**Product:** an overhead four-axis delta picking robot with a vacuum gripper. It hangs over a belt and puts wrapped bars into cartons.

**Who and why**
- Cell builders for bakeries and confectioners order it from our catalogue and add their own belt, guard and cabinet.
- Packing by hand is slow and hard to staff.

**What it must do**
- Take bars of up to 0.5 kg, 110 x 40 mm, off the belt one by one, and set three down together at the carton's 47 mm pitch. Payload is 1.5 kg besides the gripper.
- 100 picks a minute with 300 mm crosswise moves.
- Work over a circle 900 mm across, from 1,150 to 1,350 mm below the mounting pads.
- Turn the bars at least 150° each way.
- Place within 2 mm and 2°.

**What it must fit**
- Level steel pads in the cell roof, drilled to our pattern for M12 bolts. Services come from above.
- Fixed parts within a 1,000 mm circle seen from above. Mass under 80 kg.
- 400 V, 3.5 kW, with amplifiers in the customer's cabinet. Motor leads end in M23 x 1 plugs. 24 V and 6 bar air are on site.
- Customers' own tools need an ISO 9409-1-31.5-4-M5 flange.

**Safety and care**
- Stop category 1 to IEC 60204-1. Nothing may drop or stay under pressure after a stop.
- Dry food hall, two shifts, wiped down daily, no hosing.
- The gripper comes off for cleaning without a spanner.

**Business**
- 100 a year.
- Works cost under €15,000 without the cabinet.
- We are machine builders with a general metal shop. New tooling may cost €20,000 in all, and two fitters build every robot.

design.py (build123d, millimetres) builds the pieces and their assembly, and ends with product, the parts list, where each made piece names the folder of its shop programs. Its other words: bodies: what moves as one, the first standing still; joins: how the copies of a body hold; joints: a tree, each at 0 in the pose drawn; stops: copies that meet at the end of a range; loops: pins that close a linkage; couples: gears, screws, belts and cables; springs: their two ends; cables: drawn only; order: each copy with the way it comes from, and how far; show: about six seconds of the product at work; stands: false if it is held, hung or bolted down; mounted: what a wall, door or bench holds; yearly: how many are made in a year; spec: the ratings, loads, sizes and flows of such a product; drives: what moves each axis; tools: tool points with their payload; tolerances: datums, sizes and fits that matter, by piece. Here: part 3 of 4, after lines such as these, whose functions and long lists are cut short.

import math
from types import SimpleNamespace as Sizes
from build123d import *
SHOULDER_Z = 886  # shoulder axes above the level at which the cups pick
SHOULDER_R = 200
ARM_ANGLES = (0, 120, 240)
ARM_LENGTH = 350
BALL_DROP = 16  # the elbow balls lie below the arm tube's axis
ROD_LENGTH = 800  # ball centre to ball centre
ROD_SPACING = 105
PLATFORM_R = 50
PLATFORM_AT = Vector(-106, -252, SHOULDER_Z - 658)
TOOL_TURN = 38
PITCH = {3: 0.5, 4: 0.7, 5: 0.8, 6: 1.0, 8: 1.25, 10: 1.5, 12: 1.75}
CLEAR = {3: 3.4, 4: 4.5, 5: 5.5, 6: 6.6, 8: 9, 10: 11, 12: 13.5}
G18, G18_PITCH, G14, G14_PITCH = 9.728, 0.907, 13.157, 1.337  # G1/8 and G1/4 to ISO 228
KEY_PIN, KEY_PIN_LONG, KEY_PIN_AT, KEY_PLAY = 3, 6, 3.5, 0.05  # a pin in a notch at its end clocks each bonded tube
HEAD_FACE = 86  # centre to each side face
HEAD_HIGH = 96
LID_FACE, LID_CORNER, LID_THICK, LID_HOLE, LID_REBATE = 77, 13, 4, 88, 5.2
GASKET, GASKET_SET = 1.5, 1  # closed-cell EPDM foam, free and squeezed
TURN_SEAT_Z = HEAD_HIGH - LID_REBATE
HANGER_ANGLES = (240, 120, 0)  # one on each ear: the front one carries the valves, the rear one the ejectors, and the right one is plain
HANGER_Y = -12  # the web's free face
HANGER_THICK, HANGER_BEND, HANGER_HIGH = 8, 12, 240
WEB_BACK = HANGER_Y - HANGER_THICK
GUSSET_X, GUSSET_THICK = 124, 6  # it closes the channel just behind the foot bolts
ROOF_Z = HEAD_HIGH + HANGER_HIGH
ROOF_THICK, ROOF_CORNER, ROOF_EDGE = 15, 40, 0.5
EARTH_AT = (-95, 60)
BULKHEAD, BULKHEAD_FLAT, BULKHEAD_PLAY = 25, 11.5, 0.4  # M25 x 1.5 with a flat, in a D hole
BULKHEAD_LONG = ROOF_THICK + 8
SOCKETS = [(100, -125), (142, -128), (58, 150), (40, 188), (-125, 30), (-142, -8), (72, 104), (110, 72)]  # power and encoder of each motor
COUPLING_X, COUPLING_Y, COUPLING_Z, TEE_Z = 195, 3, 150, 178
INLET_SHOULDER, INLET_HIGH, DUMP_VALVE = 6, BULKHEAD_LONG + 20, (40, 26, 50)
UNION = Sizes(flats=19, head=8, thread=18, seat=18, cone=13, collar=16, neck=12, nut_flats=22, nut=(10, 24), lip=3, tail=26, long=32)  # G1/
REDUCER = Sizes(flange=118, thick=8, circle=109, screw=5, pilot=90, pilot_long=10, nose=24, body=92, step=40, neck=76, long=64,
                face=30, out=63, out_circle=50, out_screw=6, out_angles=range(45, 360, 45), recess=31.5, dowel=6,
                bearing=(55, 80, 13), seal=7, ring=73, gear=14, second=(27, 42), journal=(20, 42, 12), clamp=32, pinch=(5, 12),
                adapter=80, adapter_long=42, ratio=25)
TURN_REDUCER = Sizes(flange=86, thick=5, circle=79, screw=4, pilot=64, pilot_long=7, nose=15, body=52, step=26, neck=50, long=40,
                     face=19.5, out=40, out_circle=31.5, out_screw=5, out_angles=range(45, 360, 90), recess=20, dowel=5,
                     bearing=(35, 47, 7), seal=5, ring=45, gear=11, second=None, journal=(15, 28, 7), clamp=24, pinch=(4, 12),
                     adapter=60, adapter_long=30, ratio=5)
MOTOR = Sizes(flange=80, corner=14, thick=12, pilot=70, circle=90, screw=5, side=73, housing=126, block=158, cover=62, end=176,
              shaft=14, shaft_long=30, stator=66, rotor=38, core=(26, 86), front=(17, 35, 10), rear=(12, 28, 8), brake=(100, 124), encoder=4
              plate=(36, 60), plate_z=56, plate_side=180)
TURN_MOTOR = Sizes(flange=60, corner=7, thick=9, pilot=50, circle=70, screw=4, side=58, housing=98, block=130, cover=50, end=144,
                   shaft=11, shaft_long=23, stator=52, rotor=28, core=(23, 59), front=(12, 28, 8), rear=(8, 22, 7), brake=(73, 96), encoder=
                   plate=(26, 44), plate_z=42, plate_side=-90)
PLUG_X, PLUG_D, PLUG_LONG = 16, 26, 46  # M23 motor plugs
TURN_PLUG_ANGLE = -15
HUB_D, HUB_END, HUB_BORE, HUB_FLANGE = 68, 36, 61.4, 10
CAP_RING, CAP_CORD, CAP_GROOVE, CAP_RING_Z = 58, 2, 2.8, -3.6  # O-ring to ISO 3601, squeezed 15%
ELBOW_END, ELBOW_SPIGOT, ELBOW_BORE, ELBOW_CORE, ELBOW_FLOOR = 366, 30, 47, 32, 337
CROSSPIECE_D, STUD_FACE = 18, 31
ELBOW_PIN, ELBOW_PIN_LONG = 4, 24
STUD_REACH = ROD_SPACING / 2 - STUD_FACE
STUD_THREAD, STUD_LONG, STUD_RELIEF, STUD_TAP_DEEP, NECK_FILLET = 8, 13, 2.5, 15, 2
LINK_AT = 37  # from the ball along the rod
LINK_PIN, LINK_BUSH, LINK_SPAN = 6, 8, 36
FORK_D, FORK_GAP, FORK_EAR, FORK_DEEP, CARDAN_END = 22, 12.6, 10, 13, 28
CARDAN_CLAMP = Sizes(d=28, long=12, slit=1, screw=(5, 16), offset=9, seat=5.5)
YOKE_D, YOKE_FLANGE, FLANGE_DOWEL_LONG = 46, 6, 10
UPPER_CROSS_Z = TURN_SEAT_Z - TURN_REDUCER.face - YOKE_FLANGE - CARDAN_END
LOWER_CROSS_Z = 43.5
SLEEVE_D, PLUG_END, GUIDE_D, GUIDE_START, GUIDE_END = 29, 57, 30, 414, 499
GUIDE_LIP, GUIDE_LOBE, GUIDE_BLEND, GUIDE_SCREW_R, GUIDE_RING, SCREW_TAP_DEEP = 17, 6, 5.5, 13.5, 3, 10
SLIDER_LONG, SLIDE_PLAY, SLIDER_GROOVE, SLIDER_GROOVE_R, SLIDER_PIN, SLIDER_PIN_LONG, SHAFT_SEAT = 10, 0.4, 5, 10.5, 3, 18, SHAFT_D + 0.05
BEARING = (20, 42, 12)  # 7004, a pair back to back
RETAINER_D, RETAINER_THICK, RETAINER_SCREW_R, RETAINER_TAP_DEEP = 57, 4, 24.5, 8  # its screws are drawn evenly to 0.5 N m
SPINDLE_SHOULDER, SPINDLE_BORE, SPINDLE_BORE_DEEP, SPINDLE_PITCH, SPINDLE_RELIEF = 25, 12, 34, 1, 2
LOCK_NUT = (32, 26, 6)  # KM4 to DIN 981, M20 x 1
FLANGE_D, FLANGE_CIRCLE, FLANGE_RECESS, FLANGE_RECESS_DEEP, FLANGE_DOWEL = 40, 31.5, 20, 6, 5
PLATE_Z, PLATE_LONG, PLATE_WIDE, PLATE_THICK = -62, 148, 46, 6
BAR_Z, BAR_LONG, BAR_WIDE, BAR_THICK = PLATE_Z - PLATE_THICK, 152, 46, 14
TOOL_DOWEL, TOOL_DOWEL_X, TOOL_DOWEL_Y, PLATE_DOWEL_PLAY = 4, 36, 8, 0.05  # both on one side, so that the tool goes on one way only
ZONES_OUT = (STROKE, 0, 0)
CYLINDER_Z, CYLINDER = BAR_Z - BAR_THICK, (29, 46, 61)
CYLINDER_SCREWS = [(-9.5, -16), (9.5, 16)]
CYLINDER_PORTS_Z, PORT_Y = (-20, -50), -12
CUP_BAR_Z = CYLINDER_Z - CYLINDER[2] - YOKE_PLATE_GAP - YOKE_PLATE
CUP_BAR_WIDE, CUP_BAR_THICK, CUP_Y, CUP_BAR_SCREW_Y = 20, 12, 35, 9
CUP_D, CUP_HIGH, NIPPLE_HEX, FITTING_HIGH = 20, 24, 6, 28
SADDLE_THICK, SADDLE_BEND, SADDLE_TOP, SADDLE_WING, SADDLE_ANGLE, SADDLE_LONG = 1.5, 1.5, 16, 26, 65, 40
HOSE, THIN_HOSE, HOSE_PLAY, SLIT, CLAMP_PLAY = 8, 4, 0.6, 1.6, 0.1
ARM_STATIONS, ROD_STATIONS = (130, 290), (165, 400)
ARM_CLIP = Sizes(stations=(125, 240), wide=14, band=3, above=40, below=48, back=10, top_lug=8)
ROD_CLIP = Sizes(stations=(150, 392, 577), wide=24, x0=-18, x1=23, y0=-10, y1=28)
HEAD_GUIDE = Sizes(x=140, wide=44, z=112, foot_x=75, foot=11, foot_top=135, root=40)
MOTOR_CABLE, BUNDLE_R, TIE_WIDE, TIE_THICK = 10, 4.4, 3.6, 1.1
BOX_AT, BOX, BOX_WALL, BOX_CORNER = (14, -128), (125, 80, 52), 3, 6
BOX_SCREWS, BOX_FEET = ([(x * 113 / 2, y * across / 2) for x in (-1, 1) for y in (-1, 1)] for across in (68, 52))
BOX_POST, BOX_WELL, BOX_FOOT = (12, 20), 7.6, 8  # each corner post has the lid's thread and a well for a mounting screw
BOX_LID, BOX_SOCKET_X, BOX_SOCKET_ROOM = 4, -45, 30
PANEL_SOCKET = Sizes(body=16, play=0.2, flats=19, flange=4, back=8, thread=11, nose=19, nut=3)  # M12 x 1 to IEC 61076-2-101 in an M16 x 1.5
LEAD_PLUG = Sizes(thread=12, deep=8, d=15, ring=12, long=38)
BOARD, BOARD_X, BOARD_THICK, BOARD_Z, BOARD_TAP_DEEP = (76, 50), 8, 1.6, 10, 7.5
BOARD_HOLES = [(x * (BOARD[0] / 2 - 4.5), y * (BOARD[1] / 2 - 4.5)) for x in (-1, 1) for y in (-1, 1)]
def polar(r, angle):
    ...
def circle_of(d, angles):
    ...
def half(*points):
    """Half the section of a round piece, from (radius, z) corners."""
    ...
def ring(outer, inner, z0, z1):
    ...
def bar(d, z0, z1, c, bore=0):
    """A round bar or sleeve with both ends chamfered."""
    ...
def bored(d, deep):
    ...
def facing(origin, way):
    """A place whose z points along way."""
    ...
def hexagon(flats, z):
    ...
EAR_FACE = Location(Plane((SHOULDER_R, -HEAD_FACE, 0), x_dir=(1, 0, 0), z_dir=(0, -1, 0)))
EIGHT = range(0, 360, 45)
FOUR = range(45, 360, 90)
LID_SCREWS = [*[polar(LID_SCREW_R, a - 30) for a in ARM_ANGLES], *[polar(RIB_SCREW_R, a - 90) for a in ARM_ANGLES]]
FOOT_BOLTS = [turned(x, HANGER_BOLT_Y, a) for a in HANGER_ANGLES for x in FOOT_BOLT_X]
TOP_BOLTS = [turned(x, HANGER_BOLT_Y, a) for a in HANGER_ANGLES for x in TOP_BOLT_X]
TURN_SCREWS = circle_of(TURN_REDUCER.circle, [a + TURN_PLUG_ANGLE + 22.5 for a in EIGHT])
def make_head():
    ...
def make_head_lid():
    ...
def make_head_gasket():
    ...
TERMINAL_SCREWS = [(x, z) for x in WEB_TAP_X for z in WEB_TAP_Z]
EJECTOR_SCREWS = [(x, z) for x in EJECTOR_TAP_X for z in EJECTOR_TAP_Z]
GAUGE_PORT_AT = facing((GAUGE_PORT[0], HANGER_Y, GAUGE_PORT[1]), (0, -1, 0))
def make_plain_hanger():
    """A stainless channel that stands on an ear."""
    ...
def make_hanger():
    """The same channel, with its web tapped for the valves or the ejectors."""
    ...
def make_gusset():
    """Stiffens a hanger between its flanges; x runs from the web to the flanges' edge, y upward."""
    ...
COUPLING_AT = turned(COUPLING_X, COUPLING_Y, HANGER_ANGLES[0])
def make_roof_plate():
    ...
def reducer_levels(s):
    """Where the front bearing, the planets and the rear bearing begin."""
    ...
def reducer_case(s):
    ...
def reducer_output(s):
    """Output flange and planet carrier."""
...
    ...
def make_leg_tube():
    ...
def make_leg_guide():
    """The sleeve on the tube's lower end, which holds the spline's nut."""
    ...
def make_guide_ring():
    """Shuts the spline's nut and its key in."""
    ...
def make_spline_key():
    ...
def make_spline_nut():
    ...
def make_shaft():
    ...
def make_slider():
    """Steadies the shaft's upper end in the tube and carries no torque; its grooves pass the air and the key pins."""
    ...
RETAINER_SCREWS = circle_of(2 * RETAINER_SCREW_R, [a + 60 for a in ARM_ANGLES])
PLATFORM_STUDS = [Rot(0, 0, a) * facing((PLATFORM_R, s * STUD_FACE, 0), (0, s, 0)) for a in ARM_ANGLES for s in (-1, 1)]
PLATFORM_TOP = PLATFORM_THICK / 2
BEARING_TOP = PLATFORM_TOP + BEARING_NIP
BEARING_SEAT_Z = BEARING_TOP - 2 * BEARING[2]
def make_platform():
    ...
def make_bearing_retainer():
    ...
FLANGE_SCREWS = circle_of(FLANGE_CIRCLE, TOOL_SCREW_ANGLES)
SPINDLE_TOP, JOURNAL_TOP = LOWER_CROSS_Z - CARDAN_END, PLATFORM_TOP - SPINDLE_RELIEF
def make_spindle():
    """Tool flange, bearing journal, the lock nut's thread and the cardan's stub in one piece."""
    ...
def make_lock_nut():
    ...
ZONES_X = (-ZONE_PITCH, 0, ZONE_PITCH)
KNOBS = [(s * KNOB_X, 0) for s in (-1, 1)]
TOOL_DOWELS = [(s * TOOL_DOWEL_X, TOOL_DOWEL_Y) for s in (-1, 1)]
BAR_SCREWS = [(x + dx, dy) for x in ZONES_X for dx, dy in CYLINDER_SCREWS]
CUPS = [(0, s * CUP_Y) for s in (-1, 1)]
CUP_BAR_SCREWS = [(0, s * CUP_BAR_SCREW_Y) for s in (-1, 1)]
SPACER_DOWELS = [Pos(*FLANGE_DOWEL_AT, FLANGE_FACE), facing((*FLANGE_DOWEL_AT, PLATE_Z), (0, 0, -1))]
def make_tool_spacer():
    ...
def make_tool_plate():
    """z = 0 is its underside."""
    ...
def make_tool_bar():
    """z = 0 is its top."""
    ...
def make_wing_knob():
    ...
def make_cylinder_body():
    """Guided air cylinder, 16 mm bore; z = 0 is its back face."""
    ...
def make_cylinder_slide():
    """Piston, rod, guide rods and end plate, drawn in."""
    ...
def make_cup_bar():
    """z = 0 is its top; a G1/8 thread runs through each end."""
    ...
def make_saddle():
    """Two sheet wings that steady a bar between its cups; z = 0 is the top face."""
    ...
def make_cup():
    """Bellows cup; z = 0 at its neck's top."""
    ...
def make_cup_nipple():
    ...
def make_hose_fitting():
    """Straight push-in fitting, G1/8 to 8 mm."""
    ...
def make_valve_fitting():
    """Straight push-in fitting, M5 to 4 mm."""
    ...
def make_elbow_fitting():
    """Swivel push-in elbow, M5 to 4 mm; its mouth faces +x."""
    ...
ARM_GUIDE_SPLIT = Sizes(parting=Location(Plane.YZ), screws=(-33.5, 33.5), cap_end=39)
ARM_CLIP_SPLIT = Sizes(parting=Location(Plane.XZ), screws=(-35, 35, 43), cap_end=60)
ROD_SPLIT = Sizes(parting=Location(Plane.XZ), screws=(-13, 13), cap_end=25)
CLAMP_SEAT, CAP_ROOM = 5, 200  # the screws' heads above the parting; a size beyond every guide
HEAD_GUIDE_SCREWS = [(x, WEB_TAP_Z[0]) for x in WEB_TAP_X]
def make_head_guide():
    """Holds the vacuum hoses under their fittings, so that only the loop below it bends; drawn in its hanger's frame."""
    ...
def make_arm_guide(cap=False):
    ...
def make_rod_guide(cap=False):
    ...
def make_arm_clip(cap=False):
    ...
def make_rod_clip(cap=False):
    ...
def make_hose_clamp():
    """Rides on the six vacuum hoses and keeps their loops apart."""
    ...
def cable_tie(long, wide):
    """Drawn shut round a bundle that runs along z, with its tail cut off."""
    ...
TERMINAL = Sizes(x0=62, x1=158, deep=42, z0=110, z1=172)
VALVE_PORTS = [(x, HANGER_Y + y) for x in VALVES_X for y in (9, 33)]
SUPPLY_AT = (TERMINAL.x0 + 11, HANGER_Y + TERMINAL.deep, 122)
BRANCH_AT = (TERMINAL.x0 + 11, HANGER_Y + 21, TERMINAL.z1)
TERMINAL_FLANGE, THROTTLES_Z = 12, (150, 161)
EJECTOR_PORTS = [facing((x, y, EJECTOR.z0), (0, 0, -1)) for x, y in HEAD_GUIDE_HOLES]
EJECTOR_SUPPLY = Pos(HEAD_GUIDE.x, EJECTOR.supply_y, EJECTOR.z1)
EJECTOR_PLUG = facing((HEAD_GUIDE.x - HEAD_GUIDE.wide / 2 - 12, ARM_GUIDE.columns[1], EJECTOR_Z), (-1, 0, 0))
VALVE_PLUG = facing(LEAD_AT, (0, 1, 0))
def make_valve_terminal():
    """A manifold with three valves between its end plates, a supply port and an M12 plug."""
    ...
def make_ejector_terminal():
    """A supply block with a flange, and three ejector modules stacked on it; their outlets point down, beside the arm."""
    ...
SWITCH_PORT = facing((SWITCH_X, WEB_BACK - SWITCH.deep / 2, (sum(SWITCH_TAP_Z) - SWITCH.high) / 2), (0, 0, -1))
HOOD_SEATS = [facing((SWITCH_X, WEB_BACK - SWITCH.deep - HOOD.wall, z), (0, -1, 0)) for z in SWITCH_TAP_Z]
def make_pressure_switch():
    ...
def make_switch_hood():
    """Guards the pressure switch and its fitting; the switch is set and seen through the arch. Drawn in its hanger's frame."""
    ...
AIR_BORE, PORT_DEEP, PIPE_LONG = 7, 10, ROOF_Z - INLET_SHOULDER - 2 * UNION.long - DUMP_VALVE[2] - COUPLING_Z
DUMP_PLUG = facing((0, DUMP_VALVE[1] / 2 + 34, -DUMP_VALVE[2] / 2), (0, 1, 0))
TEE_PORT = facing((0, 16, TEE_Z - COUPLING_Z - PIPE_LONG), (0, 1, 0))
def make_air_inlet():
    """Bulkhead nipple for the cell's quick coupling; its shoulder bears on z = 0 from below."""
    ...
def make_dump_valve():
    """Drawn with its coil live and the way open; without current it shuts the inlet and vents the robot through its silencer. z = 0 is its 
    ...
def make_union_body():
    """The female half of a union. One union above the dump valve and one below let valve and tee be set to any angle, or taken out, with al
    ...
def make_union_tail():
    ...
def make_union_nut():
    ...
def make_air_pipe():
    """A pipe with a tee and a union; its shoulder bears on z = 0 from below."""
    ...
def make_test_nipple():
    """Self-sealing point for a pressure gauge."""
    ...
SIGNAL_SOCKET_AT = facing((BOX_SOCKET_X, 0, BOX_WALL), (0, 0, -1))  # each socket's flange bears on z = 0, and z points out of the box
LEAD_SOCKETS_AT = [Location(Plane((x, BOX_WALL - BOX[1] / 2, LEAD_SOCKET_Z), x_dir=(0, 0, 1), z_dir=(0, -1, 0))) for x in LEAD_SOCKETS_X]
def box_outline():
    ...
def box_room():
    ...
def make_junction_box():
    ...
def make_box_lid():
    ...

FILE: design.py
def make_box_gasket():
    with BuildPart() as gasket:
        extrude(box_outline(), amount=GASKET)
        extrude(box_room(), amount=GASKET, mode=Mode.SUBTRACT)
        with Locations(*BOX_SCREWS):
            Hole(CLEAR[4] / 2)
    return gasket.part


def make_valve_board():
    with BuildPart() as board:
        with BuildSketch():
            Rectangle(*BOARD)
            with Locations(*BOARD_HOLES):
                Circle(1.6, mode=Mode.SUBTRACT)
        extrude(amount=BOARD_THICK)
    return board.part


def panel_socket(pins):
    """Rear-mounting M12 socket: the inlet has pins and an outside thread, an outlet has sleeves and an inside thread."""
    s, r = PANEL_SOCKET, LEAD_PLUG.thread / 2
    with BuildPart() as socket:
        extrude(hexagon(s.flats, 0), amount=-s.flange)
        revolve(bar(s.body, -s.back, s.thread, 0.8), Axis.Z)
        if pins:
            revolve(ring(2 * r, 8.4, s.thread, s.nose), Axis.Z)
        else:
            revolve(ring(2 * r, 0, s.thread - LEAD_PLUG.deep - 1, s.thread), Axis.Z, mode=Mode.SUBTRACT)
    return socket.part


def make_panel_nut():
    with BuildPart() as nut:
        extrude(hexagon(PANEL_SOCKET.flats, 0), amount=PANEL_SOCKET.nut)
        Hole(PANEL_SOCKET.body / 2)
    return nut.part


def lead_plug(pins):
    """The moulded M12 end of a lead, without its keyed insert; z = 0 is the mouth of its socket, and the lead leaves toward +z."""
    s, r = LEAD_PLUG, LEAD_PLUG.d / 2
    front = 0 if pins else -s.deep
    with BuildPart() as plug:
        revolve(half((0, front), (r, front), (r, front + s.ring), (r - 1, front + s.ring), (r - 1, s.long - 10), (r - 3.5, s.long), (0, s.long)), Axis.Z)
        add(bored(s.thread, s.deep), mode=Mode.ADD if pins else Mode.SUBTRACT)
    return plug.part


# ================================================================ standard fasteners
KEY = {3: 2.5, 4: 3, 5: 4, 6: 5, 12: 10}
HEAD = {3: 5.5, 4: 7, 5: 8.5, 6: 10, 12: 18}
BUTTON = {3: 5.7, 6: 10.5}
NUT = {6: (10, 5.2), 12: (18, 10.8)}
WASHER = {5: (10, 5.3, 1), 6: (12, 6.4, 1.6), 12: (24, 13, 2.5)}


def shank(d, long):
    return half((0, 0), (d / 2, 0), (d / 2, 0.1 * d - long), (0.4 * d, -long), (0, -long))


def socket_head(d):
    with BuildPart() as head:
        revolve(half((0, 0), (HEAD[d] / 2, 0), (HEAD[d] / 2, 0.9 * d), (HEAD[d] / 2 - 0.1 * d, d), (0, d)), Axis.Z)
        extrude(hexagon(KEY[d], d), amount=-0.55 * d, mode=Mode.SUBTRACT)
    return head.part


def cap_screw(d, long):
    """ISO 4762."""
    with BuildPart() as screw:
        add(socket_head(d))
        revolve(shank(d, long), Axis.Z)
    return screw.part


def flat_screw(d, long):
    """ISO 10642."""
    with BuildPart() as screw:
        revolve(shank(d, long), Axis.Z)
        revolve(half((0, 0), (1.12 * d, 0), (d / 2, -0.62 * d), (0, -0.62 * d)), Axis.Z)
        extrude(hexagon(KEY[d - 1], 0), amount=-0.45 * d, mode=Mode.SUBTRACT)
    return screw.part


def button_screw(d, long, flange=0):
    """ISO 7380, with a flange if its diameter is given."""
    lift = 0.7 if flange else 0
    with BuildPart() as screw:
        revolve(shank(d, long), Axis.Z)
        revolve(half((0, 0), (BUTTON[d] / 2, 0), (BUTTON[d] / 2, 0.08 * d + lift / 2), (0.75 * d, 0.36 * d), (0.4 * d, 0.55 * d), (0, 0.55 * d)), Axis.Z)
        if flange:
            revolve(ring(flange, 0, 0, lift), Axis.Z)
        extrude(hexagon(0.65 * d, 0.55 * d), amount=-0.35 * d, mode=Mode.SUBTRACT)
    return screw.part


def make_clamp_screw():
    with BuildPart() as screw:
        revolve(half((0, -13), (1.45, -11.5), (1.45, 0), (2.8, 0), (2.8, 1.2), (1.8, 2.2), (0, 2.4)), Axis.Z)
    return screw.part


def hex_nut(d):
    """ISO 4032."""
    with BuildPart() as nut:
        extrude(hexagon(NUT[d][0], 0), amount=NUT[d][1])
        Hole(d / 2)
    return nut.part


def washer(outer, bore, thick):
    with BuildPart() as part:
        revolve(ring(outer, bore, 0, thick), Axis.Z)
    return part.part


def dowel(d, long):
    """ISO 2338 or ISO 8734."""
    with BuildPart() as pin:
        revolve(bar(d, 0, long, 0.1 * d), Axis.Z)
    return pin.part


def spring_pin(d, long):
    """ISO 8748, drawn as it sits: a little over its hole."""
    with BuildPart() as pin:
        revolve(bar(d + 0.04, -long / 2, long / 2, 0.3, d / 3), Axis.Z)
    return pin.part


# ================================================================ where everything stands
def at(place, x=0, y=0, z=0):
    return (place * Pos(x, y, z)).position


def way(place, x=0, y=0, z=0):
    return (at(place, x, y, z) - place.position).normalized()


def framed(origin, x, z):
    return Location(Plane(origin, x_dir=x, z_dir=z))


BALL_ANGLE = math.degrees(math.atan2(BALL_DROP, ARM_LENGTH))


def shoulder_angle(azimuth, platform=PLATFORM_AT):
    """How far the line from the shoulder to the elbow balls hangs below level when the platform stands there."""
    foot, arm = platform.rotate(Axis.Z, -azimuth) + Vector(PLATFORM_R - SHOULDER_R, 0, -SHOULDER_Z), math.hypot(ARM_LENGTH, BALL_DROP)
    along = (foot.length ** 2 + arm ** 2 - ROD_LENGTH ** 2) / (2 * arm)
    return math.degrees(math.atan2(-foot.Z, foot.X) - math.acos(along / math.hypot(foot.X, foot.Z)))


SIDES, FLIP, UP = (-1, 1), Rot(180, 0, 0), Vector(0, 0, 1)
HEAD_AT = Pos(0, 0, SHOULDER_Z)
SECTORS = [HEAD_AT * Rot(0, 0, a) for a in ARM_ANGLES]
ANGLES = [shoulder_angle(a) for a in ARM_ANGLES]
ARMS = [sector * Pos(SHOULDER_R, 0, 0) * Rot(0, angle - BALL_ANGLE, 0) for sector, angle in zip(SECTORS, ANGLES)]
AXES = [way(sector, y=1) for sector in SECTORS]
DRIVES = [sector * EAR_FACE for sector in SECTORS]
OUTPUTS = [arm * Pos(0, -HEAD_FACE, 0) * Rot(90, 0, 0) for arm in ARMS]
MOTORS = [drive * Pos(0, 0, REDUCER.long + REDUCER.adapter_long) for drive in DRIVES]
HANGERS = [HEAD_AT * Rot(0, 0, a) for a in HANGER_ANGLES]
GUSSETS = [hanger * framed((GUSSET_X + GUSSET_THICK, WEB_BACK, HEAD_HIGH + HANGER_HIGH / 2), (0, -1, 0), (-1, 0, 0)) for hanger in HANGERS]
ROOF = HEAD_AT * Pos(0, 0, ROOF_Z)
EARTH = ROOF * Pos(*EARTH_AT, ROOF_THICK)
DUMP = HANGERS[0] * Pos(COUPLING_X, COUPLING_Y, ROOF_Z - INLET_SHOULDER - UNION.long)
AIR_PIPE = DUMP * Pos(0, 0, -DUMP_VALVE[2] - UNION.long)
UNIONS = [DUMP * Pos(0, 0, UNION.long), AIR_PIPE * FLIP]
BOX_PLACE = ROOF * Pos(*BOX_AT) * Rot(0, 180, 0)
LEAD_SOCKETS = [BOX_PLACE * place for place in LEAD_SOCKETS_AT]
DEVICE_PLUGS = [DUMP * DUMP_PLUG, HANGERS[1] * EJECTOR_PLUG, HANGERS[0] * VALVE_PLUG]
BOX_LID_PLACE = BOX_PLACE * Pos(0, 0, BOX[2] + GASKET_SET)
BOARD_PLACE = BOX_PLACE * Pos(BOARD_X, 0, BOARD_Z)
TURN_DRIVE = HEAD_AT * Pos(0, 0, TURN_SEAT_Z) * Rot(0, 0, TURN_PLUG_ANGLE)
TURN_OUTPUT = HEAD_AT * Pos(0, 0, TURN_SEAT_Z) * Rot(0, 0, TOOL_TURN)
TURN_MOTOR_AT = TURN_DRIVE * Pos(0, 0, TURN_REDUCER.long + TURN_REDUCER.adapter_long)
PLUGS = [motor * Pos(s * PLUG_X, m.plug_y, plug_z(m)) for motor, m in [*[(place, MOTOR) for place in MOTORS], (TURN_MOTOR_AT, TURN_MOTOR)] for s in SIDES]
ROOF_PLUGS = [ROOF * Pos(x, y, -12) for x, y in SOCKETS]

PLATFORM = Pos(PLATFORM_AT)
ELBOW_BALLS = [at(arm, ARM_LENGTH, s * ROD_SPACING / 2, -BALL_DROP) for arm in ARMS for s in SIDES]
FOOT_BALLS = [at(PLATFORM * stud, z=STUD_REACH) for stud in PLATFORM_STUDS]
ROD_WAYS = [(FOOT_BALLS[2 * i] - ELBOW_BALLS[2 * i]).normalized() for i in range(3)]
NORMALS = [axis.cross(rod).normalized() for axis, rod in zip(AXES, ROD_WAYS)]  # square to each parallelogram
RODS = [framed(ELBOW_BALLS[k], NORMALS[k // 2] * SIDES[k % 2], ROD_WAYS[k // 2]) for k in range(6)]  # y points out of the pair
ROD_ENDS = [end for rod in RODS for end in (rod, rod * Pos(0, 0, ROD_LENGTH) * Rot(0, 180, 0))]
LINKS = [framed((at(ROD_ENDS[4 * i + e], z=LINK_AT) + at(ROD_ENDS[4 * i + 2 + e], z=LINK_AT)) / 2, AXES[i], NORMALS[i]) for i in range(3) for e in (0, 1)]
LINK_SEAMS = [link * turn * Pos(0, 0, LINK_Z) for link in LINKS for turn in (Pos(), FLIP)]  # z points away from the rods

UPPER_CROSS, LOWER_CROSS = Vector(0, 0, SHOULDER_Z + UPPER_CROSS_Z), PLATFORM_AT + UP * LOWER_CROSS_Z
LEG_UP, LEG_LONG = (UPPER_CROSS - LOWER_CROSS).normalized(), (UPPER_CROSS - LOWER_CROSS).length
PIN_WAY = Vector(*polar(1, TOOL_TURN))  # both joints are in phase
DOWEL_WAY = LEG_UP.cross(PIN_WAY).normalized()
CROSSES = [framed(centre, PIN_WAY, PIN_WAY.cross(DOWEL_WAY)) for centre in (UPPER_CROSS, LOWER_CROSS)]
DRIVE_FLANGE, LEG, SHAFT = framed(UPPER_CROSS, PIN_WAY, UP), framed(UPPER_CROSS, DOWEL_WAY, -LEG_UP), framed(LOWER_CROSS, DOWEL_WAY, LEG_UP)
CARDAN_HUBS = [DRIVE_FLANGE, LEG, SHAFT, framed(LOWER_CROSS, PIN_WAY, -UP)]
KEYS = [*[arm * HUB_KEY for arm in ARMS], *[arm * ALONG_X * ELBOW_KEY for arm in ARMS], *[end * SOCKET_KEY for end in ROD_ENDS], *[LEG * key for key in LEG_KEYS]]

TOOL = PLATFORM * Rot(0, 0, TOOL_TURN)
CYLINDERS = [TOOL * Pos(x, 0, CYLINDER_Z) for x in ZONES_X]
CUP_BARS = [TOOL * Pos(x, 0, CUP_BAR_Z - out) for x, out in zip(ZONES_X, ZONES_OUT)]
CUP_PLACES = [place * Pos(x, y) for place in CUP_BARS for x, y in CUPS]
CYLINDER_PORTS = [place * framed((CYLINDER[0] / 2, PORT_Y, z), (0, -1, 0), (1, 0, 0)) for place in CYLINDERS for z in CYLINDER_PORTS_Z]
BEARINGS = [PLATFORM * Pos(0, 0, BEARING_SEAT_Z + k * BEARING[2]) for k in (0, 1)]

ARM_GUIDES = [ARMS[1] * Pos(x, 0, 0) * Rot(0, -90, 0) for x in ARM_STATIONS]
ROD_GUIDES = [RODS[3] * Pos(0, 0, z) for z in ROD_STATIONS]
ARM_CLIPS = [ARMS[0] * Pos(x, 0, 0) * ALONG_X for x in ARM_CLIP.stations]
ROD_CLIPS = [RODS[1] * Pos(0, 0, z) for z in ROD_CLIP.stations]
CLAMPS = [(place * s.parting, s.screws) for places, s in ((ARM_CLIPS, ARM_CLIP_SPLIT), (ARM_GUIDES, ARM_GUIDE_SPLIT), (ROD_CLIPS, ROD_SPLIT), (ROD_GUIDES, ROD_SPLIT))
          for place in places]
HOSE_CLAMP_AT = framed(PLATFORM_AT + Vector(-200, 240, 160), (1, -2, 2), (-2, -3, -2))
# The lower tie sits close to the tool, where the short ends of the slides' hoses hold their loop up, above the cups
BUNDLE_TIES = [framed(PLATFORM_AT + Vector(95, 140, -66), (1, 0, 0), (0, -3, -2)), framed(PLATFORM_AT + Vector(104, 62, -110), (5, 1, 0), (2, -10, -5))]
MOTOR_TIE = HEAD_AT * framed((162, -196, 76), (-1, -1, 0), (-2, 2, 1))

EJECTOR_OUTLETS = [HANGERS[1] * port for port in EJECTOR_PORTS]

AIR_PORTS = [AIR_PIPE * facing((0, 0, -PIPE_LONG), -UP), HANGERS[0] * facing(SUPPLY_AT, (0, 1, 0)), HANGERS[0] * Pos(BRANCH_AT), HANGERS[1] * EJECTOR_SUPPLY]
VALVE_OUTLETS = [*[HANGERS[0] * Pos(x, y, TERMINAL.z1) for x, y in VALVE_PORTS], HANGERS[0] * GAUGE_PORT_AT, HANGERS[0] * SWITCH_PORT]
HEAD_GUIDE_SEATS = [HANGERS[1] * facing((x, HANGER_Y + HEAD_GUIDE.foot, z), (0, 1, 0)) for x, z in HEAD_GUIDE_SCREWS]
VALVE_SCREWS = [*[hanger * facing((x, HANGER_Y + TERMINAL_FLANGE, z), (0, 1, 0)) for hanger, screws in zip(HANGERS, (TERMINAL_SCREWS, EJECTOR_SCREWS)) for x, z in screws],
                *[seat * Pos(0, 0, WASHER[5][2]) for seat in HEAD_GUIDE_SEATS]]
HOOD_SCREWS = [HANGERS[0] * seat for seat in HOOD_SEATS]


def many(places, piece):
    return [place * piece for place in places]


def spread(places, points, z=0, turn=Pos()):
    return [place * Pos(x, y, z) * turn for place in places for x, y in points]


def raised(places, *levels):
    return [place * Pos(0, 0, z) for place in places for z in levels]


if __name__ == "__main__":
    S, T = REDUCER, TURN_REDUCER
    assembly = Compound(children=[
        HEAD_AT * make_head(),  # Head-1
        HEAD_AT * Pos(0, 0, TURN_SEAT_Z) * make_head_gasket(),  # Head gasket-1
        HEAD_AT * Pos(0, 0, TURN_SEAT_Z + GASKET_SET) * make_head_lid(),  # Head lid-1
        *many(spread([HEAD_AT], LID_SCREWS, TURN_SEAT_Z + GASKET_SET + LID_THICK), flat_screw(4, 16)),  # Lid screw
        *many(HANGERS[:2], make_hanger()),  # Hanger
        HANGERS[2] * make_plain_hanger(),  # Plain hanger-1
        *many(GUSSETS, make_gusset()),  # Gusset
        *many(spread([HEAD_AT], FOOT_BOLTS, HEAD_HIGH + HANGER_THICK), cap_screw(12, 30)),  # Hanger bolt
        ROOF * make_roof_plate(),  # Roof plate-1
        *many(spread([ROOF], TOP_BOLTS, ROOF_THICK), washer(*WASHER[12])),  # Roof washer
        *many(spread([ROOF], TOP_BOLTS, ROOF_THICK + WASHER[12][2]), cap_screw(12, 40)),  # Roof bolt
        *many(spread([ROOF], TOP_BOLTS, -HANGER_THICK, FLIP), hex_nut(12)),  # Hanger nut
        *many(spread([ROOF], SOCKETS[::2]), roof_socket(power=True)),  # Roof socket
        *many(spread([ROOF], SOCKETS[1::2]), roof_socket(power=False)),  # Encoder socket
        *many(spread([ROOF], SOCKETS + [COUPLING_AT], ROOF_THICK), make_socket_nut()),  # Socket nut
        EARTH * Pos(0, 0, -ROOF_THICK) * FLIP * cap_screw(6, 30),  # Earth stud-1
        *many(raised([EARTH], 0, NUT[6][1] + WASHER[6][2]), hex_nut(6)),  # Earth nut
        EARTH * Pos(0, 0, NUT[6][1]) * washer(*WASHER[6]),  # Earth washer-1
        *many((PLUGS + ROOF_PLUGS)[::2], cable_plug(power=True)),  # Motor plug
        *many((PLUGS + ROOF_PLUGS)[1::2], cable_plug(power=False)),  # Encoder plug
        MOTOR_TIE * cable_tie(2 * MOTOR_CABLE + 0.4, MOTOR_CABLE + 0.2),  # Motor cable tie-1

        *many(DRIVES, reducer_case(S)),  # Reducer case
        *many(DRIVES, reducer_adapter(S, MOTOR)),  # Reducer adapter
        *many(DRIVES, reducer_seal(S)),  # Reducer seal
        *many(OUTPUTS, reducer_output(S)),  # Reducer output
        *many(DRIVES, make_reducer_stage()),  # Reducer first stage
        *many(DRIVES, reducer_input(S, MOTOR)),  # Reducer input
        *many(raised(DRIVES, *reducer_levels(S)[::2]), bearing_outer(*S.bearing)),  # Output bearing outer
        *many(raised(DRIVES, *reducer_levels(S)[::2]), bearing_inner(*S.bearing)),  # Output bearing inner
        *many(raised(DRIVES, S.long - S.journal[2] - 6), bearing_outer(*S.journal)),  # Input bearing outer
        *many(raised(DRIVES, S.long - S.journal[2] - 6), bearing_inner(*S.journal)),  # Input bearing inner
        *many(spread(DRIVES, circle_of(S.circle, EIGHT), S.thick), cap_screw(5, 20)),  # Reducer screw
        *many([drive * pinch_place(S, MOTOR) for drive in DRIVES], cap_screw(*S.pinch)),  # Shaft clamp screw
        *many([drive * plug_place(S, MOTOR) for drive in DRIVES] + [TURN_DRIVE * plug_place(T, TURN_MOTOR)], make_access_plug()),  # Access plug
        *many(MOTORS, motor_housing(MOTOR)),  # Motor housing
        *many(MOTORS, rating_plate(MOTOR)),  # Rating plate
        *many(MOTORS, motor_shield(MOTOR)),  # Motor end shield
        *many(MOTORS, motor_cover(MOTOR)),  # Encoder cover
        *many(MOTORS, motor_stator(MOTOR)),  # Motor stator
        *many(MOTORS, motor_rotor(MOTOR)),  # Motor rotor
        *many(MOTORS, motor_brake(MOTOR)),  # Motor brake
        *many(MOTORS, brake_disc(MOTOR)),  # Brake disc
        *many(MOTORS, motor_encoder(MOTOR)),  # Motor encoder
        *many(MOTORS, encoder_disc(MOTOR)),  # Encoder disc
        *many(raised(MOTORS, 2), bearing_outer(*MOTOR.front)),  # Front bearing outer
        *many(raised(MOTORS, 2), bearing_inner(*MOTOR.front)),  # Front bearing inner
        *many(raised(MOTORS, MOTOR.housing), bearing_outer(*MOTOR.rear)),  # Rear bearing outer
        *many(raised(MOTORS, MOTOR.housing), bearing_inner(*MOTOR.rear)),  # Rear bearing inner
        *many(spread(MOTORS, circle_of(MOTOR.circle, FOUR), MOTOR.thick), cap_screw(5, 20)),  # Motor screw

        TURN_DRIVE * Rot(0, 0, 22.5) * reducer_case(T),  # Turn reducer case-1
        TURN_DRIVE * reducer_adapter(T, TURN_MOTOR),  # Turn reducer adapter-1
        TURN_DRIVE * reducer_seal(T),  # Turn reducer seal-1
        TURN_OUTPUT * reducer_output(T),  # Turn reducer output-1
        TURN_DRIVE * reducer_input(T, TURN_MOTOR),  # Turn reducer input-1
        *many(raised([TURN_DRIVE], *reducer_levels(T)[::2]), bearing_outer(*T.bearing)),  # Turn output bearing outer
        *many(raised([TURN_DRIVE], *reducer_levels(T)[::2]), bearing_inner(*T.bearing)),  # Turn output bearing inner
        TURN_DRIVE * Pos(0, 0, T.long - T.journal[2] - 6) * bearing_outer(*T.journal),  # Turn input bearing outer-1
        TURN_DRIVE * Pos(0, 0, T.long - T.journal[2] - 6) * bearing_inner(*T.journal),  # Turn input bearing inner-1
        *many(spread([HEAD_AT], TURN_SCREWS, TURN_SEAT_Z + T.thick), cap_screw(4, 16)),  # Turn drive screw
        TURN_DRIVE * pinch_place(T, TURN_MOTOR) * cap_screw(*T.pinch),  # Turn shaft clamp screw-1
        TURN_MOTOR_AT * motor_housing(TURN_MOTOR),  # Turn motor housing-1
        TURN_MOTOR_AT * rating_plate(TURN_MOTOR),  # Turn rating plate-1
        TURN_MOTOR_AT * motor_shield(TURN_MOTOR),  # Turn motor end shield-1
        TURN_MOTOR_AT * motor_cover(TURN_MOTOR),  # Turn encoder cover-1
        TURN_MOTOR_AT * motor_stator(TURN_MOTOR),  # Turn motor stator-1
        TURN_MOTOR_AT * motor_rotor(TURN_MOTOR),  # Turn motor rotor-1
        TURN_MOTOR_AT * motor_brake(TURN_MOTOR),  # Turn motor brake-1
        TURN_MOTOR_AT * brake_disc(TURN_MOTOR),  # Turn brake disc-1
        TURN_MOTOR_AT * motor_encoder(TURN_MOTOR),  # Turn motor encoder-1
        TURN_MOTOR_AT * encoder_disc(TURN_MOTOR),  # Turn encoder disc-1
        TURN_MOTOR_AT * Pos(0, 0, 2) * bearing_outer(*TURN_MOTOR.front),  # Turn front bearing outer-1
        TURN_MOTOR_AT * Pos(0, 0, 2) * bearing_inner(*TURN_MOTOR.front),  # Turn front bearing inner-1
        TURN_MOTOR_AT * Pos(0, 0, TURN_MOTOR.housing) * bearing_outer(*TURN_MOTOR.rear),  # Turn rear bearing outer-1
        TURN_MOTOR_AT * Pos(0, 0, TURN_MOTOR.housing) * bearing_inner(*TURN_MOTOR.rear),  # Turn rear bearing inner-1
        *many(spread([TURN_MOTOR_AT], circle_of(TURN_MOTOR.circle, FOUR), TURN_MOTOR.thick), cap_screw(4, 16)),  # Turn drive screw

        *many(ARMS, make_hub()),  # Hub
        *many(spread([arm * HUB_BACK for arm in ARMS], HUB_SCREWS, -HUB_FLANGE, FLIP), cap_screw(6, 20)),  # Hub screw
        *many([arm * HUB_BACK * Pos(S.out_circle / 2, 0, 0) for arm in ARMS], diamond_dowel(S)),  # Hub dowel
        *many([arm * Pos(0, HUB_END, 0) * ALONG_Y for arm in ARMS], make_hub_cap()),  # Hub cap
        *many([arm * Pos(0, HUB_END + CAP_RING_Z, 0) * ALONG_Y for arm in ARMS], make_cap_ring()),  # Cap O-ring
        *many([arm * ALONG_X for arm in ARMS], make_arm_tube()),  # Arm tube
        *many([arm * ALONG_X for arm in ARMS], make_elbow()),  # Elbow
        *many([arm * Pos(ARM_LENGTH, 0, -BALL_DROP) * ALONG_Y for arm in ARMS], make_crosspiece()),  # Crosspiece
        *many([arm * Pos(ELBOW_END - ELBOW_PIN_LONG, 0, -BALL_DROP) * ALONG_X for arm in ARMS], dowel(ELBOW_PIN, ELBOW_PIN_LONG)),  # Elbow pin
        *many([facing(ball, AXES[k // 2] * -SIDES[k % 2]) for balls in (ELBOW_BALLS, FOOT_BALLS) for k, ball in enumerate(balls)], make_ball_stud()),  # Ball stud

        *many(RODS, make_rod_tube()),  # Rod tube
        *many(raised(KEYS, -KEY_PIN_LONG), dowel(KEY_PIN, KEY_PIN_LONG)),  # Key pin
        *many(ROD_ENDS, make_socket()),  # Socket
        *many([end * ALONG_Y for end in ROD_ENDS], make_socket_liner()),  # Socket liner
        *many([end * Pos(0, 0, LINK_AT) * ALONG_X for end in ROD_ENDS], make_link_bush()),  # Link bush
        *many([link * Pos(s * ROD_SPACING / 2, 0, 0) for link in LINKS for s in SIDES], make_link_pin()),  # Link pin
        *many([seam * turn for seam in LINK_SEAMS for turn in (FLIP, Pos())], make_link_shell()),  # Link shell
        *many([seam * Pos(-LINK_SPRING_LONG / 2, 0, 0) * ALONG_X * Rot(0, 0, 90) for seam in LINK_SEAMS], make_link_spring()),  # Link spring
        *many([link * turn * Pos(s * ROD_SPACING / 2, 0, LINK_SPAN / 2) for link in LINKS for turn in (Pos(), FLIP) for s in SIDES], button_screw(3, 8, 9)),  # Link screw

        DRIVE_FLANGE * make_drive_flange(),  # Drive flange-1
        *many(spread([DRIVE_FLANGE], YOKE_SCREWS, CARDAN_END, FLIP), flat_screw(5, 12)),  # Yoke screw
        DRIVE_FLANGE * Pos(T.out_circle / 2, 0, CARDAN_END + YOKE_FLANGE) * diamond_dowel(T),  # Yoke dowel-1
        *many(CROSSES, make_cross()),  # Cross
        *many(CARDAN_HUBS, make_cardan_hub()),  # Cardan hub
        *many([hub * STUB_KEY_AT for hub in CARDAN_HUBS], make_stub_key()),  # Cardan key
        *many([hub * CARDAN_SCREW_AT for hub in CARDAN_HUBS], cap_screw(*CARDAN_CLAMP.screw)),  # Cardan clamp screw
        LEG * make_leg_plug(),  # Leg plug-1
        LEG * make_leg_tube(),  # Leg tube-1
        LEG * make_leg_guide(),  # Leg guide-1
        LEG * make_spline_nut(),  # Spline nut-1
        LEG * SPLINE_KEY_AT * make_spline_key(),  # Spline key-1
        LEG * Pos(0, 0, GUIDE_END) * make_guide_ring(),  # Guide ring-1
        *many(spread([LEG], GUIDE_SCREWS, GUIDE_END + GUIDE_RING), button_screw(3, 10)),  # Guide screw
        SHAFT * make_shaft(),  # Shaft-1
        SHAFT * make_slider(),  # Slider-1
        SHAFT * SLIDER_PIN_AT * spring_pin(SLIDER_PIN, SLIDER_PIN_LONG),  # Slider pin-1

        PLATFORM * make_platform(),  # Platform-1
        *many(BEARINGS, bearing_outer(*BEARING)),  # Spindle bearing outer
        *many(BEARINGS, bearing_inner(*BEARING)),  # Spindle bearing inner
        PLATFORM * Pos(0, 0, BEARING_TOP) * make_bearing_retainer(),  # Bearing retainer-1
        *many(spread([PLATFORM], RETAINER_SCREWS, BEARING_TOP + RETAINER_THICK), button_screw(3, 10)),  # Retainer screw
        TOOL * make_spindle(),  # Spindle-1
        TOOL * Pos(0, 0, BEARING_TOP) * make_lock_nut(),  # Lock nut-1
        *many(raised([TOOL * place for place in SPACER_DOWELS], -6), dowel(FLANGE_DOWEL, FLANGE_DOWEL_LONG)),  # Flange dowel

        TOOL * make_tool_spacer(),  # Tool spacer-1
        TOOL * Pos(0, 0, BAR_Z) * make_tool_plate(),  # Tool plate-1
        *many(spread([TOOL], FLANGE_SCREWS, BAR_Z, FLIP), flat_screw(5, 45)),  # Tool screw
        TOOL * Pos(0, 0, BAR_Z) * make_tool_bar(),  # Tool bar-1
        *many(spread([TOOL], TOOL_DOWELS, BAR_Z - 11), dowel(TOOL_DOWEL, 16)),  # Tool dowel
        *many([TOOL * Pos(x, y, PLATE_Z) * Rot(0, 0, turn) for (x, y), turn in zip(KNOBS, (-30, 60))], make_wing_knob()),  # Wing knob
        *many(CYLINDERS, make_cylinder_body()),  # Cylinder body
        *many([place * Pos(0, 0, -out) for place, out in zip(CYLINDERS, ZONES_OUT)], make_cylinder_slide()),  # Cylinder piston
        *many(spread([TOOL], BAR_SCREWS, BAR_Z - 5), cap_screw(4, 16)),  # Cylinder screw
        *many(CYLINDER_PORTS, make_elbow_fitting()),  # Elbow fitting
        *many(CUP_BARS, make_cup_bar()),  # Cup bar
        *many(raised(CUP_BARS, -CUP_BAR_THICK), make_saddle()),  # Saddle
        *many(spread(CUP_BARS, CUP_BAR_SCREWS, -CUP_BAR_THICK - SADDLE_THICK, FLIP), cap_screw(4, 20)),  # Cup bar screw
        *many(raised(CUP_PLACES, -CUP_BAR_THICK), make_cup_nipple()),  # Cup nipple
        *many(raised(CUP_PLACES, -CUP_BAR_THICK - NIPPLE_HEX), make_cup()),  # Suction cup
        *many(CUP_PLACES + EJECTOR_OUTLETS + AIR_PORTS, make_hose_fitting()),  # Hose fitting

        HANGERS[1] * make_head_guide(),  # Head hose guide-1
        *many(HEAD_GUIDE_SEATS, washer(*WASHER[5])),  # Guide washer
        *many(ARM_GUIDES, make_arm_guide()),  # Arm hose guide
        *many(ROD_GUIDES, make_rod_guide()),  # Rod hose guide
        *many(ARM_CLIPS, make_arm_clip()),  # Arm hose clip
        *many(ROD_CLIPS, make_rod_clip()),  # Rod hose clip
        *many(ARM_GUIDES, make_arm_guide(cap=True)),  # Arm hose guide cap
        *many(ROD_GUIDES, make_rod_guide(cap=True)),  # Rod hose guide cap
        *many(ARM_CLIPS, make_arm_clip(cap=True)),  # Arm hose clip cap
        *many(ROD_CLIPS, make_rod_clip(cap=True)),  # Rod hose clip cap
        *many([parting * Pos(x, 0, CLAMP_SEAT) for parting, screws in CLAMPS for x in screws], make_clamp_screw()),  # Clamp screw
        HOSE_CLAMP_AT * make_hose_clamp(),  # Hose clamp-1
        *many(BUNDLE_TIES, cable_tie(*[2 * BUNDLE_R + THIN_HOSE] * 2)),  # Hose tie

        HANGERS[0] * make_valve_terminal(),  # Valve terminal-1
        HANGERS[1] * make_ejector_terminal(),  # Ejector terminal-1
        HANGERS[0] * make_pressure_switch(),  # Pressure switch-1
        HANGERS[0] * make_switch_hood(),  # Switch hood-1
        *many(HOOD_SCREWS, washer(*WASHER[5])),  # Hood washer
        *many(raised(HOOD_SCREWS, WASHER[5][2]), cap_screw(5, 30)),  # Hood screw
        *many(VALVE_SCREWS, cap_screw(5, 20)),  # Valve screw
        *many(VALVE_OUTLETS, make_valve_fitting()),  # Valve fitting
        ROOF * Pos(*COUPLING_AT) * make_air_inlet(),  # Air inlet-1
        *many(UNIONS, make_union_body()),  # Union body
        *many(UNIONS, make_union_tail()),  # Union tail
        *many(UNIONS, make_union_nut()),  # Union nut
        DUMP * make_dump_valve(),  # Dump valve-1
        AIR_PIPE * make_air_pipe(),  # Air pipe-1
        AIR_PIPE * TEE_PORT * make_test_nipple(),  # Test nipple-1
        BOX_PLACE * make_junction_box(),  # Junction box-1
        *many(spread([BOX_PLACE], BOX_FEET, BOX_FOOT), cap_screw(4, 20)),  # Box screw
        BOX_PLACE * SIGNAL_SOCKET_AT * panel_socket(pins=True),  # Signal socket-1
        *many(LEAD_SOCKETS, panel_socket(pins=False)),  # Lead socket
        *many(raised([*LEAD_SOCKETS, BOX_PLACE * SIGNAL_SOCKET_AT], BOX_WALL), make_panel_nut()),  # Panel nut
        BOARD_PLACE * make_valve_board(),  # Valve board-1
        *many(spread([BOARD_PLACE], BOARD_HOLES, BOARD_THICK), cap_screw(3, 8)),  # Board screw
        BOX_PLACE * Pos(0, 0, BOX[2]) * make_box_gasket(),  # Box gasket-1
        BOX_LID_PLACE * make_box_lid(),  # Box lid-1
        *many(spread([BOX_LID_PLACE], BOX_SCREWS, BOX_LID), cap_screw(4, 12)),  # Box lid screw
        *many(raised(LEAD_SOCKETS, PANEL_SOCKET.thread), lead_plug(pins=True)),  # Lead plug
        *many(DEVICE_PLUGS, lead_plug(pins=False)),  # Lead coupler
    ])


# ================================================================ pieces
BLACK, BLUE, STEEL, BRIGHT = "#2a2a2c paint", "#2f78d2 plastic", "stainless steel", "aluminium"
ANODISED = "black anodised"
ALU, STAINLESS, ACETAL = "aluminium 6061-T6", "stainless steel 303", "acetal (POM)"
SHOULDER_GEARS = "two-stage flange planetary reducer, size 090, 25:1, with taper roller output bearings"
SHOULDER_SERVO = "AC servo motor 400 V 1.1 kW, 2.4 N m, 4500 rpm, with PTC thermal protector, 24 V brake 4.3 N m and 20-bit multi-turn absolute encoder"
TURN_GEARS = "flange planetary reducer, size 064, 5:1"
TURN_SERVO = "AC servo motor 400 V 250 W, 0.8 N m, 3000 rpm, with PTC thermal protector, 24 V brake 1.2 N m and 20-bit multi-turn absolute encoder"
SPINDLE_BEARING = "angular contact ball bearing 7004, 20 x 42 x 12, 25 degrees, stainless, sealed, matched for light preload"
CARDAN = "stainless cardan joint to DIN 808, 10 x 22 x 56, with keyed clamp hubs and preloaded sealed needle bearings, 45 degrees, 20 N m"
BALL_SPLINE = "stainless ball spline, size 10, preloaded long nut with wipers, 16 N m, hardened and ground shaft cut to 501, with a keyseat and a cross hole"
PIPE_UNION = "three-piece cone-seat pipe union G1/4, male and female, 10 bar"
ENCLOSURE = "die-cast aluminium enclosure 125 x 80 x 57"
CYLINDER_NAME = "guided air cylinder, 16 mm bore, 30 mm stroke, 6 bar"


def made(name, material, finish, **more):
    return {name: {"folder": name.lower().replace(" ", "_"), "material": material, "finish": finish, **more}}


def bought(name, what, finish=None, grams=None, material=None, **more):
    return {name: {"bought": what, **{k: v for k, v in dict(finish=finish, grams=grams, material=material).items() if v}, **more}}


def thread(male, d, start, end, pitch=None):
    return {"male": male, "d": d, "pitch": pitch or PITCH[d], "from": list(Vector(start)), "to": list(Vector(end))}


def taps(d, places, deep, pitch=None):
    return [thread(False, d, place.position, at(place, z=-deep), pitch) for place in places]


def stem(d, long, pitch=None):
    return [thread(True, d, (0, 0, 0), (0, 0, -long), pitch)]


def output_taps(s):
    return taps(s.out_screw, spread([Pos()], circle_of(s.out_circle, s.out_angles), -s.face, FLIP), s.face + reducer_levels(s)[0] - 1)


def adapter_taps(s, m):
    return taps(m.screw, spread([Pos()], circle_of(m.circle, FOUR), s.long + s.adapter_long), 3 * m.screw)


def pinch_tap(s, m):
    return taps(s.pinch[0], [pinch_place(s, m) * Pos(0, 0, -s.pinch[1] / 3 - 0.5)], s.pinch[1])


def plug_threads(m):
    return [thread(True, 23, (s * PLUG_X, m.plug_y, plug_z(m) - 8), (s * PLUG_X, m.plug_y, plug_z(m) + 2), 1) for s in SIDES]


def union_thread(male):
    return thread(male, UNION.thread, (0, 0, -UNION.nut[0]), (0, 0, -UNION.seat), 1.5)


def lead_thread(place):
    return [thread(True, LEAD_PLUG.thread, place.position, at(place, z=-LEAD_PLUG.deep - 2), 1)]


PANEL_THREAD = [thread(True, PANEL_SOCKET.body, (0, 0, 1), (0, 0, PANEL_SOCKET.thread), 1.5)]

SOCKET_THREADS = [thread(True, 23, (0, 0, -20), (0, 0, -10), 1), thread(True, BULKHEAD, (0, 0, 2), (0, 0, BULKHEAD_LONG), 1.5)]  # the cabinet's plug takes the upper M23 x 1
pieces = {
    **made("Head", "aluminium A356", "#27508f paint"),  # treated to T6 by the foundry, before it is milled
    **made("Head lid", ALU, BRIGHT),
    **made("Head gasket", "foam", "black foam"),
    **made("Hanger", "stainless steel 304", STEEL),
    **made("Plain hanger", "stainless steel 304", STEEL),
    **made("Gusset", "stainless steel 304", STEEL),
    **made("Roof plate", ALU, BRIGHT),
    **made("Hub", ALU, ANODISED),
    **made("Hub cap", ACETAL, "black plastic"),
    **made("Elbow", ALU, ANODISED),
    **made("Crosspiece", "aluminium 7075-T6", ANODISED, threads=taps(STUD_THREAD, [facing((0, 0, s * STUD_FACE), (0, 0, s)) for s in SIDES], STUD_TAP_DEEP)),
    **made("Ball stud", "stainless steel 420", STEEL, threads=[thread(True, STUD_THREAD, (0, 0, STUD_REACH + STUD_RELIEF), (0, 0, STUD_REACH + STUD_LONG))]),
    **made("Socket", "aluminium 7075-T6", ANODISED),
    **made("Socket liner", ACETAL, "black plastic"),
    **made("Link bush", ACETAL, "black plastic"),
    **made("Link pin", STAINLESS, STEEL),
    **made("Link shell", "TPU", BLUE),
    **made("Link spring", "stainless steel 304", STEEL),
    **made("Drive flange", STAINLESS, STEEL),
    **made("Leg plug", STAINLESS, "blackened steel"),
    **made("Leg guide", "aluminium 7075-T6", ANODISED),
    **made("Guide ring", ALU, ANODISED),
    **made("Slider", ACETAL, "black plastic"),
    **made("Platform", "aluminium 7075-T6", ANODISED, threads=taps(STUD_THREAD, PLATFORM_STUDS, STUD_TAP_DEEP)),
    **made("Bearing retainer", "stainless steel 304", STEEL),
    **made("Spindle", STAINLESS, STEEL, threads=[thread(True, BEARING[0], (0, 0, PLATFORM_TOP), (0, 0, SPINDLE_TOP), SPINDLE_PITCH)]),
    **made("Tool spacer", ALU, BRIGHT),
    **made("Tool plate", ALU, BRIGHT),
    **made("Tool bar", ALU, ANODISED),
    **made("Cup bar", ALU, BRIGHT),
    **made("Saddle", "stainless steel 304", STEEL),
    **{name: piece for kind in ("Arm hose guide", "Rod hose guide", "Arm hose clip", "Rod hose clip") for end in ("", " cap")
       for name, piece in made(kind + end, "PA12", "black plastic").items()},
    **made("Head hose guide", "PA12", "black plastic"),
    **made("Hose clamp", "PA12", "black plastic"),
    **made("Switch hood", "PA12", "#d5d9da plastic"),
    **made("Valve board", "FR4", "green plastic"),

    **bought("Reducer case", SHOULDER_GEARS, STEEL, 1450, "steel"),
    **bought("Reducer adapter", SHOULDER_GEARS, BLACK, 520, "aluminium", threads=adapter_taps(REDUCER, MOTOR)),
    **bought("Reducer seal", SHOULDER_GEARS, "black rubber", 25, "rubber FKM"),
    **bought("Reducer output", SHOULDER_GEARS, STEEL, 900, "steel", threads=output_taps(REDUCER)),
    **bought("Reducer first stage", SHOULDER_GEARS, "steel", 260, "steel"),
    **bought("Reducer input", SHOULDER_GEARS, "steel", 240, "steel", threads=pinch_tap(REDUCER, MOTOR)),
    **bought("Output bearing outer", SHOULDER_GEARS, "steel", 130, "steel"),
    **bought("Output bearing inner", SHOULDER_GEARS, "steel", 70, "steel"),
    **bought("Input bearing outer", SHOULDER_GEARS, "steel", 48, "steel"),
    **bought("Input bearing inner", SHOULDER_GEARS, "steel", 22, "steel"),
    **bought("Motor housing", SHOULDER_SERVO, "#3a3c3e paint", 620, "aluminium"),
    **bought("Rating plate", SHOULDER_SERVO, BRIGHT, 3, "aluminium"),
    **bought("Motor end shield", SHOULDER_SERVO, "#3a3c3e paint", 380, "aluminium", threads=plug_threads(MOTOR)),
    **bought("Encoder cover", SHOULDER_SERVO, "#47484b paint", 45, "aluminium"),
    **bought("Motor stator", SHOULDER_SERVO, "copper", 1150, "steel"),
    **bought("Motor rotor", SHOULDER_SERVO, "steel", 720, "steel"),
    **bought("Motor brake", SHOULDER_SERVO, "blackened steel", 420, "steel"),
    **bought("Brake disc", SHOULDER_SERVO, "brown plastic", 15, "bakelite"),
    **bought("Motor encoder", SHOULDER_SERVO, "green plastic", 60, "aluminium"),
    **bought("Encoder disc", SHOULDER_SERVO, "chrome", 6, "aluminium"),
    **bought("Front bearing outer", SHOULDER_SERVO, "steel", 26, "steel"),
    **bought("Front bearing inner", SHOULDER_SERVO, "steel", 13, "steel"),
    **bought("Rear bearing outer", SHOULDER_SERVO, "steel", 15, "steel"),
    **bought("Rear bearing inner", SHOULDER_SERVO, "steel", 7, "steel"),
    **bought("Turn reducer case", TURN_GEARS, STEEL, 420, "steel"),
    **bought("Turn reducer adapter", TURN_GEARS, BLACK, 200, "aluminium", threads=adapter_taps(TURN_REDUCER, TURN_MOTOR)),
    **bought("Turn reducer seal", TURN_GEARS, "black rubber", 5, "rubber FKM"),
    **bought("Turn reducer output", TURN_GEARS, STEEL, 230, "steel", threads=output_taps(TURN_REDUCER)),
    **bought("Turn reducer input", TURN_GEARS, "steel", 100, "steel", threads=pinch_tap(TURN_REDUCER, TURN_MOTOR)),
    **bought("Turn output bearing outer", TURN_GEARS, "steel", 20, "steel"),
    **bought("Turn output bearing inner", TURN_GEARS, "steel", 11, "steel"),
    **bought("Turn input bearing outer", TURN_GEARS, "steel", 11, "steel"),
    **bought("Turn input bearing inner", TURN_GEARS, "steel", 6, "steel"),
    **bought("Turn motor housing", TURN_SERVO, BLACK, 300, "aluminium"),
    **bought("Turn rating plate", TURN_SERVO, BRIGHT, 1.5, "aluminium"),
    **bought("Turn motor end shield", TURN_SERVO, BLACK, 280, "aluminium", threads=plug_threads(TURN_MOTOR)),
    **bought("Turn encoder cover", TURN_SERVO, BLACK, 25, "aluminium"),
    **bought("Turn motor stator", TURN_SERVO, "copper", 500, "steel"),
    **bought("Turn motor rotor", TURN_SERVO, "steel", 265, "steel"),
    **bought("Turn motor brake", TURN_SERVO, "blackened steel", 230, "steel"),
    **bought("Turn brake disc", TURN_SERVO, "brown plastic", 8, "bakelite"),
    **bought("Turn motor encoder", TURN_SERVO, "green plastic", 55, "aluminium"),
    **bought("Turn encoder disc", TURN_SERVO, "chrome", 5, "aluminium"),
    **bought("Turn front bearing outer", TURN_SERVO, "steel", 15, "steel"),
    **bought("Turn front bearing inner", TURN_SERVO, "steel", 7, "steel"),
    **bought("Turn rear bearing outer", TURN_SERVO, "steel", 8, "steel"),
    **bought("Turn rear bearing inner", TURN_SERVO, "steel", 4, "steel"),
    **bought("Access plug", "sealing plug for a 10 mm hole", "black plastic", 0.6, "LDPE"),
    **bought("Motor plug", "keyed M23 power plug, 8 poles, 630 V 20 A", "nickel", 70, "brass", threads=taps(23, [Pos()], 8, 1)),
    **bought("Encoder plug", "keyed M23 signal plug, 12 poles, 50 V 7 A, coded so that it enters no power socket", "nickel", 70, "brass", threads=taps(23, [Pos()], 8, 1)),
    **bought("Roof socket", "keyed M23 power through socket, 8 poles, 630 V 20 A", "nickel", 90, "brass", threads=SOCKET_THREADS),
    **bought("Encoder socket", "keyed M23 signal through socket, 12 poles, 50 V 7 A, coded so that no power plug enters it", "nickel", 90, "brass", threads=SOCKET_THREADS),
    **bought("Socket nut", "lock nut M25 x 1.5", "nickel", 10, "brass", threads=[thread(False, BULKHEAD, (0, 0, 0), (0, 0, 4), 1.5)]),
    **bought("Motor cable tie", "cable tie 3.6 x 100", "white plastic", 0.4, "PA6"),
    **bought("Hose tie", "cable tie 3.6 x 80", "white plastic", 0.3, "PA6"),

    **bought("Arm tube", "roll-wrapped carbon fibre tube 56 x 53, cut to 264 and notched", "black plastic", 105, "carbon fibre"),
    **bought("Rod tube", "roll-wrapped carbon fibre tube 15 x 12, cut to 678 and notched", "black plastic", 67, "carbon fibre"),
    **bought("Leg tube", "roll-wrapped carbon fibre torque tube 25 x 22, plies at 45 degrees, cut to 419 and notched", "black plastic", 73, "carbon fibre"),
    **bought("Cap O-ring", "ORING 58x2", "black rubber", material="rubber EPDM"),
    **bought("Hub dowel", "diamond locating pin, stainless, head 6 g6 x 5, shank 4 m6 x 5", STEEL, 1.2, "stainless steel 420"),
    **bought("Yoke dowel", "diamond locating pin, stainless, head 5 g6 x 5, shank 3 m6 x 5", STEEL, 0.8, "stainless steel 420"),
    **bought("Cardan hub", CARDAN, STEEL, 58, "stainless steel 420",
             threads=taps(CARDAN_CLAMP.screw[0], [CARDAN_SCREW_AT * Pos(0, 0, -CARDAN_CLAMP.seat - CARDAN_CLAMP.slit / 2)], CARDAN_CLAMP.d / 2 - 1)),
    **bought("Cross", CARDAN, STEEL, 14, "stainless steel 420"),
    **bought("Shaft", BALL_SPLINE, STEEL, 300, "stainless steel 420"),
    **bought("Spline nut", BALL_SPLINE, STEEL, 78, "stainless steel 420"),
    **bought("Spline key", "DIN 6885 parallel key 3 x 3 x 13", STEEL, 0.9, "stainless steel 420"),
    **bought("Cardan key", "DIN 6885 parallel key 3 x 3 x 10", STEEL, 0.7, "stainless steel 420"),
    **bought("Slider pin", "ISO 8748 heavy coiled spring pin 3 x 18, stainless", STEEL, 0.9, "stainless steel 420"),
    **bought("Link screw", "flanged button head screw M3 x 8, stainless, thread lock", STEEL, 0.9, "stainless steel 304", threads=stem(3, 8)),
    **bought("Spindle bearing outer", SPINDLE_BEARING, STEEL, 46, "stainless steel 420"),
    **bought("Spindle bearing inner", SPINDLE_BEARING, STEEL, 22, "stainless steel 420"),
    **bought("Lock nut", "KM4 bearing lock nut M20 x 1, stainless, thread lock", STEEL, 19, "stainless steel 304",
             threads=[thread(False, BEARING[0], (0, 0, 0), (0, 0, LOCK_NUT[2]), SPINDLE_PITCH)]),
    **bought("Wing knob", "wing screw M6 x 14, nylon grip, with locking patch", "black plastic", 8, "stainless steel 304", threads=stem(6, 14)),
    **bought("Cylinder body", CYLINDER_NAME, BRIGHT, 150, "aluminium",
             threads=taps(4, spread([Pos()], CYLINDER_SCREWS), 10) + taps(5, [facing((CYLINDER[0] / 2, PORT_Y, z), (1, 0, 0)) for z in CYLINDER_PORTS_Z], 5)),
    **bought("Cylinder piston", CYLINDER_NAME, BRIGHT, 70, "aluminium", threads=taps(4, spread([Pos()], CUP_BAR_SCREWS, CUP_BAR_Z - CYLINDER_Z, FLIP), 9)),
    **bought("Suction cup", "bellows suction cup 20 mm, food-grade silicone", "#c8402e rubber", 3, "silicone"),
    **bought("Cup nipple", "suction cup nipple G1/8", BLACK, 3, "aluminium", threads=[thread(True, G18, (0, 0, 0), (0, 0, 5.5), G18_PITCH)]),
    **bought("Hose fitting", "push-in fitting G1/8 for 8 mm hose", "nickel", 14, "brass", threads=stem(G18, 5.5, G18_PITCH)),
    **bought("Elbow fitting", "swivel push-in elbow M5 for 4 mm hose", "nickel", 4, "brass", threads=stem(5, 4)),
    **bought("Valve fitting", "push-in fitting M5 for 4 mm hose", "brass", 4, "brass", threads=stem(5, 4)),
    **bought("Valve terminal", "valve terminal with three 5/2 solenoid valves 24 V 1 W and exhaust throttles", BLACK, 580, "aluminium",
             threads=taps(5, [*spread([Pos()], VALVE_PORTS, TERMINAL.z1), GAUGE_PORT_AT], 6) + taps(G18, [facing(SUPPLY_AT, (0, 1, 0)), Pos(BRANCH_AT)], 8, G18_PITCH)
             + lead_thread(VALVE_PLUG)),
    **bought("Ejector terminal", "three-zone vacuum ejector terminal, -75 kPa, with a suction valve and a blow-off valve 24 V 1 W, a non-return valve ahead of where the blow-off air joins, a filter and a vacuum switch for each zone", BLACK, 680, "aluminium",
             threads=taps(G18, [*EJECTOR_PORTS, EJECTOR_SUPPLY], 8, G18_PITCH) + lead_thread(EJECTOR_PLUG)),
    **bought("Pressure switch", "air pressure switch 24 V, 0 to 10 bar", "black plastic", 45, "PBT-GF30", threads=taps(5, [SWITCH_PORT], 5)),
